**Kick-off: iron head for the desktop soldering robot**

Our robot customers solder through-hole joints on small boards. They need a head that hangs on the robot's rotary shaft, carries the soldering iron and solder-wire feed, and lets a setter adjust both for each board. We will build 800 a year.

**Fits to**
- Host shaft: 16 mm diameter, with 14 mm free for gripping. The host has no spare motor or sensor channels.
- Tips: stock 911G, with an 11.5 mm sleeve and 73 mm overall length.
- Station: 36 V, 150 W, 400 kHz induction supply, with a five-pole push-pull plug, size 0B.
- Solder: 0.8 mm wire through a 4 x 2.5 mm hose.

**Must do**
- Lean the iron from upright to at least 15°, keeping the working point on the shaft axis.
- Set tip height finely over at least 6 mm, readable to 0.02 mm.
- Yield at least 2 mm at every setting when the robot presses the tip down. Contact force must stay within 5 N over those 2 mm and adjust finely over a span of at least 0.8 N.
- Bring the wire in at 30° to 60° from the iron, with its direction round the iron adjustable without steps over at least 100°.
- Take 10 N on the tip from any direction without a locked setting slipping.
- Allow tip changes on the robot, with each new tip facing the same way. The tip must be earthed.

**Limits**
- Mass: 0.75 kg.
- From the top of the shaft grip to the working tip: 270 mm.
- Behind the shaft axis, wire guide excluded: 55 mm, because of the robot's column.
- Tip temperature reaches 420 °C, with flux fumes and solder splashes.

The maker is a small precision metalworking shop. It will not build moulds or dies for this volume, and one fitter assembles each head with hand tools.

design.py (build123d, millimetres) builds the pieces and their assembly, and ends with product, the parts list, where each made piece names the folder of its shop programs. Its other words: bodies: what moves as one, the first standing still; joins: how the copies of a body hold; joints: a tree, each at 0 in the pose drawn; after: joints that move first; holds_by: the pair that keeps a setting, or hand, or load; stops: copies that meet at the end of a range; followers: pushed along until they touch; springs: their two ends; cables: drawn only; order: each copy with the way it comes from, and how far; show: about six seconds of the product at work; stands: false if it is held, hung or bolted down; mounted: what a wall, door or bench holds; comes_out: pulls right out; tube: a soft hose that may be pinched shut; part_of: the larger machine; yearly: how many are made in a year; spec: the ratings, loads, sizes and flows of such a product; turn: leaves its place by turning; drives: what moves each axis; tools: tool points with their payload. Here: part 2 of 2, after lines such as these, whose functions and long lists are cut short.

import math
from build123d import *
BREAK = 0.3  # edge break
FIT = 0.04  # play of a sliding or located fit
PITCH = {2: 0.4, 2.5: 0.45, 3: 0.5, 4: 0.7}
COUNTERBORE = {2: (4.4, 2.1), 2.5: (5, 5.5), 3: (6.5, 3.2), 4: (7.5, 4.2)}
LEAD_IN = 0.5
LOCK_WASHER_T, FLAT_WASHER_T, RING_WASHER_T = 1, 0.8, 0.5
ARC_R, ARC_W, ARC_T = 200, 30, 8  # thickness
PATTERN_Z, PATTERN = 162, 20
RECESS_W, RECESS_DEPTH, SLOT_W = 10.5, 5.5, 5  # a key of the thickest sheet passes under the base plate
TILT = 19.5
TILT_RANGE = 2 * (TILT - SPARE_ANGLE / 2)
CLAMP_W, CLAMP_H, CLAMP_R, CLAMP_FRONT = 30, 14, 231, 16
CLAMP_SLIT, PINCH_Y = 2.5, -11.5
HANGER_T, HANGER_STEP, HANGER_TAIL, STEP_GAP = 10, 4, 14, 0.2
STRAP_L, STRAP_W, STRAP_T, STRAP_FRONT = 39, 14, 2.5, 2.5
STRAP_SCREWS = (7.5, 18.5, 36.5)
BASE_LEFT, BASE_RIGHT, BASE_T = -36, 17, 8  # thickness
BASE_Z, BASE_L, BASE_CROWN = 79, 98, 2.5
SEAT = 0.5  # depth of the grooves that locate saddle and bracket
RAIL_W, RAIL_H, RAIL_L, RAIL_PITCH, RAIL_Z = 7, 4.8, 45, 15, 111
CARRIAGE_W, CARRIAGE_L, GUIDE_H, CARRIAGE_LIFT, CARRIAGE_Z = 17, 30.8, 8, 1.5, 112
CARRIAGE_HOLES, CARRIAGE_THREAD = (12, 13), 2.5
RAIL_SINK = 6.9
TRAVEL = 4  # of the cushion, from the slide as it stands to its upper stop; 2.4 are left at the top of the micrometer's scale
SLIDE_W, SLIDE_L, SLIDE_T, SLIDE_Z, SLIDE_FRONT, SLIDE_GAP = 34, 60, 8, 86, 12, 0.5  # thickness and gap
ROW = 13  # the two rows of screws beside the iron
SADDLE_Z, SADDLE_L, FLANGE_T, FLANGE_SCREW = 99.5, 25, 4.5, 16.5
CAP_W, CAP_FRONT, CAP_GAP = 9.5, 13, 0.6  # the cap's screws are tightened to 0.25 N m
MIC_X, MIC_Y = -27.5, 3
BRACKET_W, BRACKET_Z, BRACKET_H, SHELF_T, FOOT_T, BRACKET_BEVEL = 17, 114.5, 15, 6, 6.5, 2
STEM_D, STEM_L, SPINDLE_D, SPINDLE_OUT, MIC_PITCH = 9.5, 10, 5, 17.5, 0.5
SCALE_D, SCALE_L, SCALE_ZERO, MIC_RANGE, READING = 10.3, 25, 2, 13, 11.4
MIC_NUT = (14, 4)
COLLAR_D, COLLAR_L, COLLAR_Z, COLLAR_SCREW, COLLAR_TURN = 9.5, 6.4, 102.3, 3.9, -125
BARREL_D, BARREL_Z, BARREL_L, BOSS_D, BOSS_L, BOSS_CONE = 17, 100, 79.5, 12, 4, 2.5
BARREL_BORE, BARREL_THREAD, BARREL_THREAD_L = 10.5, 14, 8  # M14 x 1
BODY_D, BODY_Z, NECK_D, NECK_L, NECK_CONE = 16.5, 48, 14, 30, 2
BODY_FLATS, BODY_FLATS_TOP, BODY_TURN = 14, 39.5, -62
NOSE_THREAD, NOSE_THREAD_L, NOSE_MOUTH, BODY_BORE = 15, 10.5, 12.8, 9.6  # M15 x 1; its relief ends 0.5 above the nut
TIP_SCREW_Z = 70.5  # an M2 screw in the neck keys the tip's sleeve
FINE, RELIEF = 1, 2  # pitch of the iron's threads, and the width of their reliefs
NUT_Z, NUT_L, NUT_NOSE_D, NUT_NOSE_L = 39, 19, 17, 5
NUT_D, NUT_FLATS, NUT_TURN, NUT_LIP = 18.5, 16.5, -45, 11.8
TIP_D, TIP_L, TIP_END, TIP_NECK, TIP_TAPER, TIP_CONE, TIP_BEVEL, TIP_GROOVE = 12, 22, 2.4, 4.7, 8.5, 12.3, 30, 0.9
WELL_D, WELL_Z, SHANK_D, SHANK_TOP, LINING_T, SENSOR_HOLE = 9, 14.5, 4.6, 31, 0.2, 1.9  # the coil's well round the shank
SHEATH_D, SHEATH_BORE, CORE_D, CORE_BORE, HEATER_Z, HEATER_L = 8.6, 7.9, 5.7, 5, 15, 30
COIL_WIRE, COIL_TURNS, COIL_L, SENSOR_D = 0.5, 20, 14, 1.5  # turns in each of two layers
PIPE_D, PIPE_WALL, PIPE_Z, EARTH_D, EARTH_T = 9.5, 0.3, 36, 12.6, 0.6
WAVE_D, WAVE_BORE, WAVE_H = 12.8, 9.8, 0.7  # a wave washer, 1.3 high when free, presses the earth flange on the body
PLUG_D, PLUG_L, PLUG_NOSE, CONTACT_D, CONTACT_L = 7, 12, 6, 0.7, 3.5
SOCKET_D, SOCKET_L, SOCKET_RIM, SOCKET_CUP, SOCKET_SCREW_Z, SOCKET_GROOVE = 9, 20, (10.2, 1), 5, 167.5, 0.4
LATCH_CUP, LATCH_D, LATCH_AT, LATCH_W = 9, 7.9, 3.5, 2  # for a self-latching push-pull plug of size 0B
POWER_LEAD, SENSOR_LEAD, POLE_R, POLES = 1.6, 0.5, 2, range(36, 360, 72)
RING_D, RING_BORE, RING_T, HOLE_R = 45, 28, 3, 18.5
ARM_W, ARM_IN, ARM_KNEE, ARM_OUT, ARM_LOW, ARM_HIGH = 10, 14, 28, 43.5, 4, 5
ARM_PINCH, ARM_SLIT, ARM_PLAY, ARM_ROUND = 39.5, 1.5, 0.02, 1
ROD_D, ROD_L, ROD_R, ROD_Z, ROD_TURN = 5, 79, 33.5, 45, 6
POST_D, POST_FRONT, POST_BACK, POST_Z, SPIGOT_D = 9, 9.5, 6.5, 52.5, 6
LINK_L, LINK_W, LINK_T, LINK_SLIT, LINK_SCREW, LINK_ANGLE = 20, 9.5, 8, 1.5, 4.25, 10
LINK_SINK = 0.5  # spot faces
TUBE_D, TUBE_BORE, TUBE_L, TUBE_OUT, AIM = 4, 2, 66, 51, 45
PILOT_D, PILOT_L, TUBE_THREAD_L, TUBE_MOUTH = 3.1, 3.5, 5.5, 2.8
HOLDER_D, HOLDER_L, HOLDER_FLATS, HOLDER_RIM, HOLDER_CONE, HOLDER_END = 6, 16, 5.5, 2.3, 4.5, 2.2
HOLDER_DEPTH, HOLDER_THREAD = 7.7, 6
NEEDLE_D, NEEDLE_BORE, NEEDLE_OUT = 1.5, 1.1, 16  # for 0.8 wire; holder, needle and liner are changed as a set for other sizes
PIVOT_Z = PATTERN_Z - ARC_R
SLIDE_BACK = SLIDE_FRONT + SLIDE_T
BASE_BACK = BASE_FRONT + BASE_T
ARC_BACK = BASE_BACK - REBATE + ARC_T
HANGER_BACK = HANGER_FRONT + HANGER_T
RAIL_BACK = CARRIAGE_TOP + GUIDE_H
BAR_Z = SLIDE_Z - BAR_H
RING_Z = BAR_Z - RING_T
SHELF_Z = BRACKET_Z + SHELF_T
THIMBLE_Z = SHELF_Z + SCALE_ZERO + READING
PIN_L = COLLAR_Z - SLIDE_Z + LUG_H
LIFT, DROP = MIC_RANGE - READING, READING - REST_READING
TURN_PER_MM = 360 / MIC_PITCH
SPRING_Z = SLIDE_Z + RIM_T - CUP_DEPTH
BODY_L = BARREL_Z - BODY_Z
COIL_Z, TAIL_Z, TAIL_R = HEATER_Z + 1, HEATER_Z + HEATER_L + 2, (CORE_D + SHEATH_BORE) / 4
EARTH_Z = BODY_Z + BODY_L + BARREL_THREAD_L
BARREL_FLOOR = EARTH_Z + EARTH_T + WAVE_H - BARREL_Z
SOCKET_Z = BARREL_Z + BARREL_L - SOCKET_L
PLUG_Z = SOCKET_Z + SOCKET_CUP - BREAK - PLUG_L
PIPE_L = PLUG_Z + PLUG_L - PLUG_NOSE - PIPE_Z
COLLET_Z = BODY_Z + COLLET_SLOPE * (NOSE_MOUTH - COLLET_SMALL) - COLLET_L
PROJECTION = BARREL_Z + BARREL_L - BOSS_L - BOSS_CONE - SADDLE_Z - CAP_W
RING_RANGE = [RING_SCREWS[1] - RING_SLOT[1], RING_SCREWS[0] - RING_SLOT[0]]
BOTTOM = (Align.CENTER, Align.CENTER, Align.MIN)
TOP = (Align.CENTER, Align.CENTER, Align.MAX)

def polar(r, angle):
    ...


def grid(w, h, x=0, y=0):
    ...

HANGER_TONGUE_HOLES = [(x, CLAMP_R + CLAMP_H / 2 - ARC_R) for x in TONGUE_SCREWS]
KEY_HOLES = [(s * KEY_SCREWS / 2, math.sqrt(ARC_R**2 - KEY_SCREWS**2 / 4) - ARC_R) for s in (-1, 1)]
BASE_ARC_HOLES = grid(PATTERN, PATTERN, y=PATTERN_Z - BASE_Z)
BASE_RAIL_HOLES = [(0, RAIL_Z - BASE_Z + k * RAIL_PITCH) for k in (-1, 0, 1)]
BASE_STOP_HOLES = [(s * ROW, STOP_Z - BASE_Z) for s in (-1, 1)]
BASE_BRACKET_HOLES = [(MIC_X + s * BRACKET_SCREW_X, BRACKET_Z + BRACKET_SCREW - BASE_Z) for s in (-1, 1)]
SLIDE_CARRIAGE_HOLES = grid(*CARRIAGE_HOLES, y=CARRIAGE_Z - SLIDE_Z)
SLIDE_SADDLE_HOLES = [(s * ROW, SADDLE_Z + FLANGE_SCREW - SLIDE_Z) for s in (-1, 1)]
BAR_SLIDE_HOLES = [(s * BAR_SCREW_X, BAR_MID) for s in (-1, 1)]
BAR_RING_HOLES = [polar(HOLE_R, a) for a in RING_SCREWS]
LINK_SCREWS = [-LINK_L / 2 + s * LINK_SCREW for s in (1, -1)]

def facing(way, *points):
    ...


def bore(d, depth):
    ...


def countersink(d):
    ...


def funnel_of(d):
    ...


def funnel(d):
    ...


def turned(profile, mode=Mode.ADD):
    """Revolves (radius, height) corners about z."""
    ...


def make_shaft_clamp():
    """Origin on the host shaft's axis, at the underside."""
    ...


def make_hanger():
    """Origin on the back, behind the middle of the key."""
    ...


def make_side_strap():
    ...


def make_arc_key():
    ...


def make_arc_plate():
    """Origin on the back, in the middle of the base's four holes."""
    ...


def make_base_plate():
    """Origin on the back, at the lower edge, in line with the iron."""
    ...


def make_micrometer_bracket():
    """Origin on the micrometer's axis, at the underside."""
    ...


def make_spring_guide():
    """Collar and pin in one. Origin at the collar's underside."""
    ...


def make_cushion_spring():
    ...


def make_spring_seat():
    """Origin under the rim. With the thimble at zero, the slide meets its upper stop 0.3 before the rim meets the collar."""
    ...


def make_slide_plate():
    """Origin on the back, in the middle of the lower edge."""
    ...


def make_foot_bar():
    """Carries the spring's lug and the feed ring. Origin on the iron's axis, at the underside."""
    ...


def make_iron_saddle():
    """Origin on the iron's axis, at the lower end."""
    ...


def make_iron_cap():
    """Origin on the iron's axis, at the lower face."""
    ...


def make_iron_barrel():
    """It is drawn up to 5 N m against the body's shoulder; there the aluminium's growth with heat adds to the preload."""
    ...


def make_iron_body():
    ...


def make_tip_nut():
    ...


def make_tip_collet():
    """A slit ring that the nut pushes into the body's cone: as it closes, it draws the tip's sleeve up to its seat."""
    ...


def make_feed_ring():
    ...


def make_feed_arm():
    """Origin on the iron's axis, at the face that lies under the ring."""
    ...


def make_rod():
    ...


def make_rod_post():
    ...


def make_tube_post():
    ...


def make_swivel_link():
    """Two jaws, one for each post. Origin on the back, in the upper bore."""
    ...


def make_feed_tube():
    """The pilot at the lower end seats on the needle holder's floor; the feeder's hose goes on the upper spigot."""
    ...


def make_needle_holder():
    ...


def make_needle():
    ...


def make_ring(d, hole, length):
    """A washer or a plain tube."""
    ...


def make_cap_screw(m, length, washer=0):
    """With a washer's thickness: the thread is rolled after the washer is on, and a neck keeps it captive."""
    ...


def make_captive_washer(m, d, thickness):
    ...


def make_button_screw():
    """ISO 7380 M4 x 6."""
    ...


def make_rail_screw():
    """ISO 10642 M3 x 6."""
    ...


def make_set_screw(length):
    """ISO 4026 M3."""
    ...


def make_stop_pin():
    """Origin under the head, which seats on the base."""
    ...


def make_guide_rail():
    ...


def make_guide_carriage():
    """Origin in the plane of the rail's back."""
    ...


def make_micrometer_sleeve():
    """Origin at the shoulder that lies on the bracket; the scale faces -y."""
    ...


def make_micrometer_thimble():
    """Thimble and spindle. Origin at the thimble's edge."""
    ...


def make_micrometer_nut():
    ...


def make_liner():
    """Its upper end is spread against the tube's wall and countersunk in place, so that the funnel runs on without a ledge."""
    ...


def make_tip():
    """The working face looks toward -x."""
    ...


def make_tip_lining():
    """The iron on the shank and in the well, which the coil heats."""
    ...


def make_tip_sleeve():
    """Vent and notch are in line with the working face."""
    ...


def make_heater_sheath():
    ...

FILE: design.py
def make_heater_core():
    """The coil's former: the tip's shank enters it from below, and the sensor stands in its middle."""
    r, flange, foot = CORE_D / 2, SHEATH_BORE / 2, COIL_Z - HEATER_Z
    with BuildPart() as part:
        turned([(0, 0), (flange, 0), (flange, foot), (r, foot), (r, HEATER_L), (0, HEATER_L)])
        with facing((0, 0, -1), (0, 0, 0)):
            bore(SENSOR_D, HEATER_L)
            bore(CORE_BORE, SHANK_TOP + 1 - HEATER_Z)
            funnel(CORE_BORE + 2 * LEAD_IN)
    return part.part


def make_heater_coil():
    """The winding, and its two ends that run up beside the core to the leads."""
    with BuildPart() as part:
        with BuildSketch(Plane.XZ):
            with Locations((CORE_D / 2, 0)):
                Rectangle((SHEATH_BORE - CORE_D) / 2, COIL_L, align=(Align.MIN, Align.MIN))
            with Locations(*[(SHEATH_BORE / 2, k * COIL_L / COIL_TURNS) for k in range(1, COIL_TURNS)]):
                RegularPolygon(COIL_WIRE / 2, 4, mode=Mode.SUBTRACT)
        revolve(axis=Axis.Z)
        with Locations(*[(*polar(TAIL_R, POLES[k]), COIL_L - 0.5) for k in (0, 2)]):
            Cylinder(COIL_WIRE / 2, TAIL_Z - COIL_Z - COIL_L + 0.5, align=BOTTOM)
    return part.part


def make_heater_sensor():
    """A sheathed thermocouple. Origin at its nose."""
    with BuildPart() as part:
        Cylinder(SENSOR_D / 2, TAIL_Z - WELL_Z, align=BOTTOM)
        chamfer(part.edges().sort_by(Axis.Z)[0], BREAK)
    return part.part


def make_heater_pipe():
    """It carries the sheath at one end and the plug at the other."""
    r, flange = PIPE_D / 2, EARTH_Z - PIPE_Z
    with BuildPart() as part:
        turned([(SHEATH_D / 2, 0), (r, funnel_of(PIPE_D - SHEATH_D)), (r, flange), (EARTH_D / 2, flange), (EARTH_D / 2, flange + EARTH_T),
                (r, flange + EARTH_T), (r, PIPE_L), (r - PIPE_WALL, PIPE_L), (r - PIPE_WALL, 5), (SHEATH_D / 2, 5)])
    return part.part


def make_heater_plug():
    with BuildPart() as part:
        Cylinder(PIPE_D / 2 - PIPE_WALL, PLUG_L - PLUG_NOSE, align=BOTTOM)
        Cylinder((PLUG_D - FIT) / 2, PLUG_L, align=BOTTOM)
        chamfer(part.edges().sort_by(Axis.Z)[-1], LEAD_IN)
        with Locations((0, 0, PLUG_L)):
            with Locations((PLUG_D / 2, 0, 0)):  # keyway
                Box(1.2, 1.3, SOCKET_CUP, align=TOP, mode=Mode.SUBTRACT)
            with PolarLocations(POLE_R, len(POLES), POLES[0]):
                Cylinder(CONTACT_D / 2, CONTACT_L, align=BOTTOM)
    return part.part


def make_iron_socket():
    """A keyed five-pole coupler. It is pushed straight on to the heater's plug; the station's plug latches in the groove of its upper cup."""
    r, waist = SOCKET_D / 2, SOCKET_SCREW_Z - SOCKET_Z
    with BuildPart() as part:
        turned([(0, 0), (r - BREAK, 0), (r, BREAK), (r, waist - 1.6), (r - SOCKET_GROOVE, waist - 1.2), (r - SOCKET_GROOVE, waist + 1.2),
                (r, waist + 1.6), (r, SOCKET_L), (0, SOCKET_L)])  # the set screw stands in the waist
        with Locations((0, 0, SOCKET_L)):
            Cylinder(SOCKET_RIM[0] / 2 - FIT, SOCKET_RIM[1], align=TOP)
        with Locations((0, 0, SOCKET_L - LATCH_AT)):
            bore(LATCH_D, LATCH_W)
        for end, depth in ((Plane.XY.offset(SOCKET_L), LATCH_CUP), (Plane(origin=(0, 0, 0), x_dir=(1, 0, 0), z_dir=(0, 0, -1)), SOCKET_CUP)):
            with Locations(end):
                bore(PLUG_D, depth)
                countersink(PLUG_D + 2 * BREAK)
                with Locations((PLUG_D / 2, 0, -LEAD_IN)):  # key
                    Box(1, 1.2, depth - LEAD_IN, align=TOP)
        with Locations((0, 0, PLUG_Z + PLUG_L + CONTACT_L + BREAK - SOCKET_Z)), PolarLocations(POLE_R, len(POLES), POLES[0]):
            bore(CONTACT_D, CONTACT_L + BREAK)
        with Locations((0, 0, SOCKET_L - LATCH_CUP)), PolarLocations(POLE_R, len(POLES), POLES[0]):
            Cylinder(CONTACT_D / 2, CONTACT_L, align=BOTTOM)
    return part.part


# Places. A plate's own z points at the viewer.
FRONT, BACK, DOWN = Rot(90, 0, 0), Rot(-90, 0, 0), Rot(180, 0, 0)
LEAN = Pos(0, 0, PIVOT_Z) * Rot(0, -TILT, 0)
CLAMP_AT = LEAN * Pos(0, 0, CLAMP_R)
HANGER_AT = LEAN * Pos(0, HANGER_BACK, ARC_R) * FRONT
BASE_AT = Pos(0, BASE_BACK, BASE_Z) * FRONT
SLIDE_AT = Pos(0, SLIDE_BACK, SLIDE_Z) * FRONT
MIC_AT = Pos(MIC_X, MIC_Y, 0)
COLLAR_AT = MIC_AT * Pos(0, 0, COLLAR_Z) * Rot(0, 0, COLLAR_TURN)
IRON_AT = Rot(0, 0, BODY_TURN)
POST_AT = Pos(ROD_R, 0, POST_Z) * Rot(0, 0, ROD_TURN) * FRONT
LINK_AT = POST_AT * Rot(0, 0, LINK_ANGLE) * Pos(0, 0, -POST_BACK - LINK_T)
AIM_AT = POST_AT * Pos(*polar(LINK_L, LINK_ANGLE - 90)) * Rot(0, 0, AIM - 90)
TUBE_AT = AIM_AT * BACK * Pos(0, 0, TUBE_OUT - TUBE_L)
HOLDER_AT = TUBE_AT * Pos(0, 0, HOLDER_DEPTH - HOLDER_L)
STRAP_SEATS = [CLAMP_AT * Pos(s * (CLAMP_W / 2 + STRAP_T), y, STRAP_W / 2) * Rot(0, 90 * s, 0) for s in (-1, 1) for y in STRAP_SCREWS]

if __name__ == "__main__":
    m3x8, m3x10, m4x10 = make_cap_screw(3, 8), make_cap_screw(3, 10), make_cap_screw(4, 10)
    strap, rail_screw, stop_pin, m2x5 = make_side_strap(), make_rail_screw(), make_stop_pin(), make_cap_screw(2, 5)
    lock_washer, strap_screw, m3x16 = make_captive_washer(3, 5.6, LOCK_WASHER_T), make_cap_screw(3, 8, LOCK_WASHER_T), make_cap_screw(3, 16)
    assembly = Compound(children=[
        CLAMP_AT * make_shaft_clamp(),  # Shaft clamp-1
        CLAMP_AT * Pos(COUNTERBORE[4][1] - CLAMP_W / 2, PINCH_Y, CLAMP_H / 2) * Rot(0, -90, 0) * make_cap_screw(4, 25),  # Shaft screw-1
        HANGER_AT * make_hanger(),  # Hanger-1
        *[HANGER_AT * Pos(*p, COUNTERBORE[3][1]) * DOWN * m3x16 for p in HANGER_TONGUE_HOLES],  # Tongue screw
        *[CLAMP_AT * Pos(x, STRAP_FRONT, STRAP_W / 2) * Rot(90, 90, 0) * strap for x in (-CLAMP_W / 2 - STRAP_T, CLAMP_W / 2)],  # Side strap
        *[place * lock_washer for place in STRAP_SEATS],  # Strap washer
        *[place * Pos(0, 0, LOCK_WASHER_T) * strap_screw for place in STRAP_SEATS],  # Strap screw
        HANGER_AT * Pos(0, 0, HANGER_T - HANGER_STEP + ARC_T - RECESS_DEPTH) * make_arc_key(),  # Arc key-1
        *[HANGER_AT * Pos(*p) * DOWN * make_captive_washer(4, 9, FLAT_WASHER_T) for p in KEY_HOLES],  # Key washer
        *[HANGER_AT * Pos(*p, -FLAT_WASHER_T) * DOWN * make_cap_screw(4, 14, FLAT_WASHER_T) for p in KEY_HOLES],  # Key screw
        Pos(0, ARC_BACK, PATTERN_Z) * FRONT * make_arc_plate(),  # Arc plate-1
        BASE_AT * make_base_plate(),  # Base plate-1
        *[BASE_AT * Pos(*p, BASE_T - COUNTERBORE[4][1]) * m4x10 for p in BASE_ARC_HOLES],  # Base screw
        *[BASE_AT * Pos(*p, BASE_T) * stop_pin for p in BASE_STOP_HOLES],  # Stop pin
        Pos(0, RAIL_BACK, RAIL_Z) * FRONT * make_guide_rail(),  # Guide rail-1
        *[BASE_AT * Pos(*p, RAIL_SINK / 2 - 3.36) * DOWN * rail_screw for p in BASE_RAIL_HOLES],  # Rail screw
        Pos(0, RAIL_BACK, CARRIAGE_Z) * FRONT * make_guide_carriage(),  # Guide carriage-1
        MIC_AT * Pos(0, 0, BRACKET_Z) * make_micrometer_bracket(),  # Micrometer bracket-1
        *[BASE_AT * Pos(*p, BASE_T - SEAT + FOOT_T - COUNTERBORE[3][1]) * m3x10 for p in BASE_BRACKET_HOLES],  # Bracket screw
        MIC_AT * Pos(0, 0, SHELF_Z) * Rot(0, 0, -20) * make_micrometer_sleeve(),  # Micrometer sleeve-1
        MIC_AT * Pos(0, 0, THIMBLE_Z) * Rot(0, 0, -20) * make_micrometer_thimble(),  # Micrometer thimble-1
        MIC_AT * Pos(0, 0, BRACKET_Z - MIC_NUT[1]) * Rot(0, 0, 150) * make_micrometer_nut(),  # Micrometer nut-1
        COLLAR_AT * make_spring_guide(),  # Spring guide-1
        COLLAR_AT * Pos(SPINDLE_D / 2 + 3, 0, COLLAR_SCREW) * Rot(0, 90, 0) * make_set_screw(3),  # Collar screw-1
        COLLAR_AT * Pos(0, 0, -PIN_L) * DOWN * make_button_screw(),  # Guide screw-1
        MIC_AT * Pos(0, 0, SPRING_Z) * make_cushion_spring(),  # Cushion spring-1
        MIC_AT * Pos(0, 0, SLIDE_Z) * make_spring_seat(),  # Spring seat-1
        SLIDE_AT * make_slide_plate(),  # Slide plate-1
        *[SLIDE_AT * Pos(*p, SLIDE_T - SEAT - COUNTERBORE[2][1]) * m2x5 for p in SLIDE_CARRIAGE_HOLES],  # Carriage screw
        Pos(0, 0, BAR_Z) * make_foot_bar(),  # Foot bar-1
        *[Pos(*p, BAR_Z + COUNTERBORE[2.5][1]) * DOWN * make_cap_screw(2.5, 12) for p in BAR_SLIDE_HOLES],  # Bar screw
        Pos(0, 0, SADDLE_Z) * make_iron_saddle(),  # Iron saddle-1
        *[SLIDE_AT * Pos(*p, SLIDE_T - SEAT + FLANGE_T - COUNTERBORE[3][1]) * m3x8 for p in SLIDE_SADDLE_HOLES],  # Saddle screw
        Pos(0, 0, SADDLE_Z) * make_iron_cap(),  # Iron cap-1
        *[Pos(x, COUNTERBORE[3][1] - CAP_FRONT, SADDLE_Z + CAP_W / 2) * FRONT * m3x16 for x in (-ROW, ROW)],  # Cap screw
        Pos(0, 0, BARREL_Z) * make_iron_barrel(),  # Iron barrel-1
        IRON_AT * Pos(0, 0, BODY_Z) * make_iron_body(),  # Iron body-1
        IRON_AT * Pos(-NECK_D / 2, 0, TIP_SCREW_Z) * Rot(0, -90, 0) * make_cap_screw(2, 2),  # Tip screw-1
        Pos(0, 0, NUT_Z) * Rot(0, 0, NUT_TURN) * make_tip_nut(),  # Tip nut-1
        IRON_AT * Pos(0, 0, COLLET_Z) * make_tip_collet(),  # Tip collet-1
        IRON_AT * make_tip(),  # Tip-1
        IRON_AT * make_tip_lining(),  # Tip lining-1
        IRON_AT * Pos(0, 0, TIP_L) * make_tip_sleeve(),  # Tip sleeve-1
        Pos(0, 0, PIPE_Z) * make_heater_pipe(),  # Heater pipe-1
        Pos(0, 0, HEATER_Z) * make_heater_sheath(),  # Heater sheath-1
        Pos(0, 0, HEATER_Z) * make_heater_core(),  # Heater core-1
        Pos(0, 0, COIL_Z) * make_heater_coil(),  # Heater coil-1
        Pos(0, 0, WELL_Z) * make_heater_sensor(),  # Heater sensor-1
        Pos(0, 0, PLUG_Z) * make_heater_plug(),  # Heater plug-1
        Pos(0, 0, EARTH_Z + EARTH_T) * make_ring(WAVE_D, WAVE_BORE, WAVE_H),  # Earth washer-1
        Pos(0, 0, SOCKET_Z) * make_iron_socket(),  # Iron socket-1
        Pos(0, SOCKET_D / 2 - SOCKET_GROOVE + 4, SOCKET_SCREW_Z) * BACK * make_set_screw(4),  # Socket screw-1
        Pos(0, 0, RING_Z) * make_feed_ring(),  # Feed ring-1
        *[Pos(*p, RING_Z) * DOWN * make_captive_washer(3, 7, RING_WASHER_T) for p in BAR_RING_HOLES],  # Ring washer
        *[Pos(*p, RING_Z - RING_WASHER_T) * DOWN * make_cap_screw(3, 8, RING_WASHER_T) for p in BAR_RING_HOLES],  # Ring screw
        Pos(0, 0, RING_Z) * make_feed_arm(),  # Feed arm-1
        Pos(HOLE_R, 0, RING_Z - ARM_LOW) * DOWN * lock_washer,  # Arm washer-1
        Pos(HOLE_R, 0, RING_Z - ARM_LOW - LOCK_WASHER_T) * DOWN * make_cap_screw(3, 10, LOCK_WASHER_T),  # Arm screw-1
        Pos(ARM_PINCH, ARM_W / 2, RING_Z + ARM_HIGH / 2) * BACK * m3x10,  # Rod screw-1
        Pos(ROD_R, 0, ROD_Z) * make_rod(),  # Rod-1
        POST_AT * make_rod_post(),  # Rod post-1
        *[place * Pos(0, 0, d / 2 + 12) * make_cap_screw(3, 12) for place, d in ((POST_AT, ROD_D), (AIM_AT, TUBE_D))],  # Post screw
        LINK_AT * make_swivel_link(),  # Swivel link-1
        *[LINK_AT * Pos(LINK_W / 2 - LINK_SINK, y, LINK_T / 2) * Rot(0, 90, 0) * m3x8 for y in LINK_SCREWS],  # Link screw
        AIM_AT * make_tube_post(),  # Tube post-1
        TUBE_AT * make_feed_tube(),  # Feed tube-1
        TUBE_AT * make_liner(),  # Liner-1
        HOLDER_AT * make_needle_holder(),  # Needle holder-1
        HOLDER_AT * Pos(0, 0, -NEEDLE_OUT) * make_needle(),  # Needle-1
    ])


def spot(place, *point):
    return [round(v, 4) for v in (place * Pos(*point)).position]


def way(place, *direction):
    return [round(v, 6) for v in (place * Pos(*direction)).position - place.position]


def copies(name, count):
    return [f"{name}-{k + 1}" for k in range(count)]


def thread(male, d, pitch, start, end, x=0, y=0):
    return {"male": male, "d": d, "pitch": pitch, "from": [x, y, start], "to": [x, y, end]}


def made(name, material, finish, **more):
    return {name: {"folder": name.lower().replace(" ", "_"), "material": material, "finish": finish, **more}}


def put(*names, by, travel=30):
    return {"put": [n for name in names for n in ([name] if isinstance(name, str) else name)], "from": by, "travel": travel}


def with_washer(name, m, length, kind, thickness, grams):
    """A screw and its captive washer, bought as one."""
    unit = {"bought": f"socket cap screw M{m}x{length} with captive {kind} washer, DIN 6900", "material": "stainless steel 304", "finish": BRIGHT}
    return {f"{name} screw": {**unit, "grams": grams[0], "threads": [thread(True, m, PITCH[m], -thickness - BREAK, -length)]},
            f"{name} washer": {**unit, "grams": grams[1]}}


def lead(d, r, pole, start):
    """A heater lead in glass-fibre braid, inside the heater's pipe."""
    point = lambda radius, z: ["iron", [*polar(radius, POLES[pole - 1]), z], UP]
    return {"d": d, "finish": "white glass fibre", "through": [point(r, start), point(r, PLUG_Z - 15), point(POLE_R, PLUG_Z)]}


ALUMINIUM, STEEL, FREE_CUTTING, STAINLESS = "aluminium 6061-T6", "mild steel S235", "free-cutting steel 11SMnPb30", "stainless steel 303"
ANODISED, NICKEL, BRIGHT, SATIN = "aluminium", "nickel", "stainless steel", "satin chrome"
GUIDE, MICROMETER = "miniature ball guide MGN7H, rail 45 long, tapped M3", "micrometer head 0-13 mm, 0.5 mm a turn, stem 9.5 with clamp nut"
HEATER = "induction heater cartridge for 911G tips, 36 V 150 W, 40 turns, with sprung type K sensor, earth flange and fixed 5-pole plug"
TIP = "911G high-frequency soldering tip 2.4 mm: iron-plated copper with an iron-clad shank, brazed into its stainless sleeve"
UP, UNDER, FORE, AFT = [0, 0, 1], [0, 0, -1], [0, -1, 0], [0, 1, 0]
HEATER_PARTS = ["Heater pipe-1", "Heater sheath-1", "Heater core-1", "Heater coil-1", "Heater sensor-1", "Heater plug-1"]
TIP_PARTS = ["Tip-1", "Tip lining-1", "Tip sleeve-1"]
POST_WAY, TUBE_WAY = way(POST_AT, 0, 0, 1), way(TUBE_AT, 0, 0, 1)

product = {
    "name": "Soldering robot iron head",
    "yearly": 800,
    "part_of": "desktop soldering robot",
    "stands": False,
    "mounted": ["Shaft clamp-1"],
    "pieces": {
        **made("Shaft clamp", ALUMINIUM, ANODISED),
        **made("Hanger", ALUMINIUM, ANODISED),
        **made("Side strap", STEEL, NICKEL),
        **made("Arc key", STEEL, NICKEL),
        **made("Arc plate", ALUMINIUM, ANODISED),
        **made("Base plate", ALUMINIUM, ANODISED),
        **made("Micrometer bracket", ALUMINIUM, ANODISED),
        **made("Spring guide", STAINLESS, BRIGHT),
        **made("Cushion spring", "stainless steel 304", BRIGHT),
        **made("Spring seat", STAINLESS, BRIGHT),
        **made("Slide plate", ALUMINIUM, ANODISED),
        **made("Foot bar", ALUMINIUM, ANODISED),
        **made("Iron saddle", ALUMINIUM, ANODISED),
        **made("Iron cap", ALUMINIUM, ANODISED),
        **made("Iron barrel", ALUMINIUM, ANODISED, threads=[thread(False, BARREL_THREAD, FINE, 0, BARREL_FLOOR - RELIEF)]),
        **made("Iron body", STAINLESS, BRIGHT, threads=[thread(True, NOSE_THREAD, FINE, 0, NOSE_THREAD_L - RELIEF),
                                                        thread(True, BARREL_THREAD, FINE, BODY_L + RELIEF, BODY_L + BARREL_THREAD_L)]),
        **made("Tip nut", STAINLESS, BRIGHT, threads=[thread(False, NOSE_THREAD, FINE, BODY_Z - NUT_Z, NUT_L)]),
        **made("Tip collet", STAINLESS, BRIGHT, flexible=True),
        **made("Feed ring", "structural steel S355", NICKEL),
        **made("Feed arm", FREE_CUTTING, NICKEL),
        **made("Rod", STAINLESS, BRIGHT),
        **made("Rod post", STAINLESS, BRIGHT),
        **made("Tube post", STAINLESS, BRIGHT),
        **made("Swivel link", FREE_CUTTING, NICKEL),
        **made("Feed tube", "stainless steel 304", BRIGHT, threads=[thread(True, 4, PITCH[4], PILOT_L, PILOT_L + TUBE_THREAD_L)]),
        **made("Needle holder", STAINLESS, BRIGHT, threads=[thread(False, 4, PITCH[4], HOLDER_L - HOLDER_THREAD, HOLDER_L)]),
        **made("Needle", "stainless steel 304", BRIGHT),
        **{name: {"bought": size, "finish": BRIGHT} for name, size in {
            "Shaft screw": "ISO4762 M4x25", "Tongue screw": "ISO4762 M3x16", "Base screw": "ISO4762 M4x10", "Rail screw": "ISO10642 M3x6",
            "Bracket screw": "ISO4762 M3x10", "Collar screw": "ISO4026 M3x3", "Guide screw": "ISO7380 M4x6", "Carriage screw": "ISO4762 M2x5",
            "Bar screw": "ISO4762 M2.5x12", "Saddle screw": "ISO4762 M3x8", "Cap screw": "ISO4762 M3x16", "Rod screw": "ISO4762 M3x10",
            "Post screw": "ISO4762 M3x12", "Link screw": "ISO4762 M3x8", "Tip screw": "ISO4762 M2x2", "Socket screw": "ISO4026 M3x4"}.items()},
        **with_washer("Strap", 3, 8, "lock", LOCK_WASHER_T, (0.9, 0.1)),
        **with_washer("Key", 4, 14, "flat", FLAT_WASHER_T, (2.3, 0.3)),
        **with_washer("Ring", 3, 8, "flat", RING_WASHER_T, (0.9, 0.1)),
        **with_washer("Arm", 3, 10, "lock", LOCK_WASHER_T, (1, 0.1)),
        "Stop pin": {"bought": "hardened and ground dowel pin with head 4.5 x 3, shank 3 m6 x 6", "material": "stainless steel 420",
                     "finish": BRIGHT, "grams": 0.7},
        "Guide rail": {"bought": GUIDE, "material": "stainless steel 420", "finish": "steel", "grams": 9,
                       "threads": [thread(False, 3, PITCH[3], 0, RAIL_H, y=k * RAIL_PITCH) for k in (-1, 0, 1)]},
        "Guide carriage": {"bought": GUIDE, "material": "stainless steel 420", "finish": "steel", "grams": 15,
                           "threads": [thread(False, 2, PITCH[2], GUIDE_H, GUIDE_H - CARRIAGE_THREAD, *p) for p in grid(*CARRIAGE_HOLES)]},
        "Micrometer sleeve": {"bought": MICROMETER, "material": "steel C45", "finish": SATIN, "grams": 13,
                              "threads": [thread(True, STEM_D, MIC_PITCH, -STEM_L, -5), thread(False, SPINDLE_D, MIC_PITCH, SCALE_L - 10, SCALE_L)]},
        "Micrometer thimble": {"bought": MICROMETER, "material": "steel C45", "finish": SATIN, "grams": 17,
                               "threads": [thread(True, SPINDLE_D, MIC_PITCH, 0, SCALE_L - SCALE_ZERO)]},
        "Micrometer nut": {"bought": "micrometer clamp nut M9.5 x 0.5", "material": "steel C45", "finish": "blackened steel", "grams": 2.5,
                           "threads": [thread(False, STEM_D, MIC_PITCH, 0, MIC_NUT[1])]},
        "Tip": {"bought": TIP, "material": "copper", "finish": "blackened steel", "grams": 11},
        "Tip lining": {"bought": TIP, "material": "soft iron", "finish": "steel", "grams": 1.3},
        "Tip sleeve": {"bought": TIP, "material": "stainless steel 304", "finish": BRIGHT, "grams": 9.5},
        "Heater pipe": {"bought": HEATER, "material": "stainless steel 304", "finish": BRIGHT, "grams": 8.7},
        "Heater sheath": {"bought": HEATER, "material": "ceramic", "finish": "white ceramic", "grams": 1},
        "Heater core": {"bought": HEATER, "material": "ceramic", "finish": "white ceramic", "grams": 1.6},
        "Heater coil": {"bought": HEATER, "material": "copper", "finish": "copper", "grams": 1.6},
        "Heater sensor": {"bought": HEATER, "material": "stainless steel 304", "finish": BRIGHT, "grams": 0.4},
        "Heater plug": {"bought": HEATER, "material": "PPS-GF40", "finish": "black plastic", "grams": 1},
        "Earth washer": {"bought": "wave spring washer 9.8 x 12.8, free height 1.3", "material": "stainless spring steel 301",
                         "finish": BRIGHT, "grams": 0.1},
        "Iron socket": {"bought": "keyed 5-pole push-pull coupler socket, size 0B, self-latching, 60 V 6.5 A", "material": "brass C360",
                        "finish": SATIN, "grams": 5},
        "Liner": {"bought": "PTFE tube 1.9 x 1, flanged at one end", "material": "PTFE", "finish": "white plastic", "grams": 0.3},
    },
    "bodies": {
        "mount": ["Shaft clamp-1"],
        "head": ["Arc plate-1", "Base plate-1", *copies("Base screw", 4), *copies("Stop pin", 2), "Guide rail-1", *copies("Rail screw", 3),
                 "Micrometer bracket-1", *copies("Bracket screw", 2), "Micrometer sleeve-1", "Micrometer nut-1"],
        "thimble": ["Micrometer thimble-1", "Spring guide-1", "Collar screw-1", "Guide screw-1"],
        "slide": ["Guide carriage-1", "Slide plate-1", *copies("Carriage screw", 4), "Foot bar-1", *copies("Bar screw", 2), "Spring seat-1",
                  "Cushion spring-1", "Iron saddle-1", *copies("Saddle screw", 2), "Iron cap-1", *copies("Cap screw", 2),
                  *copies("Ring washer", 2), *copies("Ring screw", 2)],
        "iron": ["Iron barrel-1", "Iron body-1", "Tip nut-1", "Tip collet-1", "Tip screw-1", *TIP_PARTS, *HEATER_PARTS, "Earth washer-1",
                 "Iron socket-1", "Socket screw-1"],
        "ring": ["Feed ring-1", "Feed arm-1", "Arm washer-1", "Arm screw-1", "Rod screw-1"],
        "rod": ["Rod-1", "Rod post-1", "Post screw-1"],
        "link": ["Swivel link-1", *copies("Link screw", 2)],
        "post": ["Tube post-1", "Post screw-2"],
        "tube": ["Feed tube-1", "Liner-1", "Needle holder-1", "Needle-1"],
    },
    # Screws that no setting needs, and the guide screw that turns with the spindle, go in with medium threadlocker.
    "joins": [
        ["Stop pin-1", "Base plate-1", "press"], ["Stop pin-2", "Base plate-1", "press"],
        ["Tip collet-1", "Tip sleeve-1", "clamp"],
        ["Needle-1", "Needle holder-1", "solder"],  # silver-brazed by torch at the holder's nose, over a lap of 6.5
    ],
    "drives": [],  # every axis is set by hand or pressed by the host

    "joints": [
        {"name": "tilt", "type": "hinge", "on": "mount", "moves": "head", "at": [0, ARC_BACK, PIVOT_Z], "axis": FORE, "range": [0, TILT_RANGE],
         "holds_by": ["Arc key-1", "Arc plate-1"]},
        {"name": "cushion", "type": "slide", "on": "head", "moves": "slide", "at": [0, RAIL_BACK - RAIL_H / 2, CARRIAGE_Z], "axis": UP,
         "range": [-DROP, TRAVEL]},
        {"name": "micrometer", "type": "screw", "on": "head", "moves": "thimble", "at": [MIC_X, MIC_Y, THIMBLE_Z], "axis": UP, "pitch": MIC_PITCH,
         "range": [-READING * TURN_PER_MM, LIFT * TURN_PER_MM]},
        {"name": "projection", "type": "turn-slide", "on": "slide", "moves": "iron", "at": [0, 0, SADDLE_Z + CAP_W / 2], "axis": UNDER,
         "range": {"slide": [0, PROJECTION], "turn": [-180, 180]}, "after": {"rod.turn": 60}, "comes_out": True,
         "holds_by": ["Iron cap-1", "Iron barrel-1"]},
        {"name": "feed ring", "type": "hinge", "on": "slide", "moves": "ring", "at": [0, 0, BAR_Z], "axis": UP,
         "range": RING_RANGE, "holds_by": ["Foot bar-1", "Feed ring-1"]},
        {"name": "rod", "type": "turn-slide", "on": "ring", "moves": "rod", "at": [ROD_R, 0, RING_Z], "axis": UNDER,
         "range": {"slide": [POST_Z + POST_D / 2 - RING_Z, ROD_Z + ROD_L - RING_Z - ARM_HIGH], "turn": [-155, 168]},
         "comes_out": True, "holds_by": ["Feed arm-1", "Rod-1"]},
        {"name": "link", "type": "turn-slide", "on": "rod", "moves": "link", "at": spot(LINK_AT, 0, 0, LINK_T / 2), "axis": POST_WAY,
         "range": {"slide": [-7, 0], "turn": [-43, 62]}, "after": {"rod.slide": 30}, "comes_out": True,
         "holds_by": ["Swivel link-1", "Rod post-1"]},
        {"name": "aim", "type": "turn-slide", "on": "link", "moves": "post", "at": spot(LINK_AT, 0, -LINK_L, LINK_T / 2), "axis": POST_WAY,
         "range": {"slide": [0, 7], "turn": [-53.5, 36]}, "after": {"rod.slide": 30}, "comes_out": True, "holds_by": ["Swivel link-1", "Tube post-1"]},
        {"name": "reach", "type": "turn-slide", "on": "post", "moves": "tube", "at": spot(AIM_AT, 0, 0, 0), "axis": way(TUBE_AT, 0, 0, -1),
         "range": {"slide": [-2.7, 44], "turn": [-180, 180]}, "after": {"rod.slide": 30}, "comes_out": True,
         "holds_by": ["Post screw-2", "Feed tube-1"]},
    ],
    "stops": [
        {"joint": "tilt", "at": 0, "between": ["Arc key-1", "Arc plate-1"]},
        {"joint": "tilt", "at": TILT_RANGE, "between": ["Arc key-1", "Arc plate-1"]},
        {"joint": "cushion", "at": -DROP, "between": ["Stop pin-1", "Slide plate-1"]},
        {"joint": "cushion", "at": TRAVEL, "between": ["Stop pin-1", "Slide plate-1"]},
        {"joint": "feed ring", "at": RING_RANGE[0], "between": ["Ring screw-2", "Feed ring-1"]},
        {"joint": "feed ring", "at": RING_RANGE[1], "between": ["Ring screw-1", "Feed ring-1"]},
    ],
    "followers": [{"joint": "cushion", "between": ["Foot bar-1", "Guide screw-1"], "toward": -1}],
    "springs": [{"copy": "Cushion spring-1", "from": ["slide", [MIC_X, MIC_Y, SPRING_Z]], "to": ["thimble", [MIC_X, MIC_Y, COLLAR_Z]]}],
    # Supply: 36 V at 400 kHz, 4.2 A, from the host's soldering station, whose series capacitor tunes the coil.
    # The 40 turns stand between the iron of the tip's shank and of its well, which load them with 8.3 ohm when hot: 146 W.
    # The station's lead ends in an elbow plug with a cable collet, which latches in the barrel's boss; it hangs in a loop from the host's carriage.
    # Poles 1 and 3 feed the coil (0.5 mm2), 2 and 4 read the type K sensor, 5 earths the tip through flange, body, collet and sleeve.
    # The head has no motor; the host's stop button cuts the station.
    "cables": [
        *[lead(POWER_LEAD, TAIL_R, pole, TAIL_Z) for pole in (1, 3)],
        *[lead(SENSOR_LEAD, SENSOR_D / 4, pole, TAIL_Z) for pole in (2, 4)],
        lead(POWER_LEAD, (PIPE_D - POWER_LEAD) / 2 - PIPE_WALL, 5, EARTH_Z),
    ],
    "order": [
        put("Base plate-1", by=FORE),
        put(copies("Stop pin", 2), by=FORE),
        put("Guide rail-1", "Guide carriage-1", by=FORE),
        put(copies("Rail screw", 3), by=AFT),
        put("Slide plate-1", by=FORE),
        put(copies("Carriage screw", 4), by=FORE),
        put("Iron saddle-1", by=FORE),
        put(copies("Saddle screw", 2), by=FORE),
        put("Micrometer bracket-1", by=FORE),
        put(copies("Bracket screw", 2), by=FORE),
        put("Micrometer sleeve-1", "Micrometer thimble-1", by=UP, travel=80),
        put("Micrometer nut-1", by=UNDER, travel=40),
        put("Spring guide-1", by=UNDER, travel=40),
        put("Collar screw-1", by=way(COLLAR_AT, 1, 0, 0)),
        put("Cushion spring-1", by=UNDER),
        put("Spring seat-1", by=UNDER),
        put("Foot bar-1", by=UNDER),
        put(copies("Bar screw", 2), by=UNDER),
        put("Guide screw-1", by=UNDER),
        put("Arc plate-1", by=AFT),
        put(copies("Base screw", 4), by=FORE),
        {"group": "mount", "steps": [
            put("Hanger-1", by=AFT),
            put("Shaft clamp-1", by=FORE),
            put(copies("Tongue screw", 2), by=AFT),  # snug only, and drawn up once the straps have squared the hanger
            put("Side strap-1", by=way(LEAN, -1, 0, 0)),
            put(copies("Strap washer", 6)[:3], copies("Strap screw", 6)[:3], by=way(LEAN, -1, 0, 0)),
            put("Side strap-2", by=way(LEAN, 1, 0, 0)),
            put(copies("Strap washer", 6)[3:], copies("Strap screw", 6)[3:], by=way(LEAN, 1, 0, 0)),
            put("Shaft screw-1", by=way(LEAN, -1, 0, 0)),
        ]},
        put("@mount", by=AFT, travel=70),
        put("Arc key-1", by=FORE),
        put(copies("Key washer", 2), copies("Key screw", 2), by=AFT),
        put("Feed ring-1", by=UNDER),
        put(copies("Ring washer", 2), copies("Ring screw", 2), by=UNDER),
        put("Feed arm-1", by=UNDER),
        put("Arm washer-1", "Arm screw-1", by=UNDER),
        {"group": "iron", "steps": [
            put("Iron body-1", by=UP),
            put("Tip screw-1", by=way(IRON_AT, -1, 0, 0)),
            put(HEATER_PARTS, by=UP, travel=100),
            put("Earth washer-1", by=UP, travel=65),
            put("Iron barrel-1", by=UP, travel=80),
            put("Iron socket-1", by=UP),
            put("Socket screw-1", by=AFT),
            put("Tip collet-1", by=UNDER, travel=40),
            put("Tip nut-1", by=UNDER, travel=50),
            put(TIP_PARTS, by=UNDER, travel=65),
        ]},
        put("@iron", by=UNDER, travel=120),
        put("Iron cap-1", by=FORE),
        put(copies("Cap screw", 2), by=FORE),
        {"group": "wire guide", "steps": [
            put("Swivel link-1", by=POST_WAY),
            put("Rod post-1", "Tube post-1", by=POST_WAY),
            put(copies("Link screw", 2), by=way(LINK_AT, 1, 0, 0)),
            put("Rod-1", by=UP),
            put("Feed tube-1", by=TUBE_WAY),
            put(copies("Post screw", 2), by=POST_WAY),
            {"group": "needle", "steps": [put("Needle holder-1", by=TUBE_WAY), put("Needle-1", by=way(TUBE_AT, 0, 0, -1))]},
            put("Liner-1", by=way(TUBE_AT, 0, 0, -1), travel=70),
            put("@needle", by=way(TUBE_AT, 0, 0, -1)),
        ]},
        put("@wire guide", by=UNDER, travel=130),
        put("Rod screw-1", by=AFT),
    ],
    "show": [
        {"move": {"projection.slide": -PIVOT_Z - DROP, "projection.turn": 180 + BODY_TURN, "rod.slide": -PIVOT_Z - DROP}, "seconds": 1},
        {"move": {"micrometer": -DROP * TURN_PER_MM, "cushion": -DROP}, "seconds": 1},
        {"move": {"tilt": 16, "micrometer": -(DROP + 2) * TURN_PER_MM}, "seconds": 1},
        {"move": {"feed ring": -60, "rod.turn": 25, "link.turn": 20, "aim.turn": -35}, "seconds": 0.8},
        {"move": {"feed ring": 0, "rod.turn": ROD_TURN, "link.turn": 0, "aim.turn": -4}, "seconds": 0.8},
        {"move": {"reach.slide": 6.5}, "seconds": 0.4},
        *[{"move": {"cushion": press - DROP}, "seconds": 0.35} for press in (TRAVEL, 0, TRAVEL, 0)],
    ],
    "tools": [{"on": "Tip-1", "at": [0, 0, 0], "payload_kg": 0.5}],
    "spec": {
        "grams": 646,
        "size": [None, None, 200],
        "volts": 36, "watts": 150, "hot": {"Tip-1": 420, "Heater coil-1": 420},
        "loads": [{"on": "Tip-1", "newtons": 10, "way": direction, "at": [0, 0, 0]} for direction in (UP, FORE, [1, 0, 0])],
    },
}
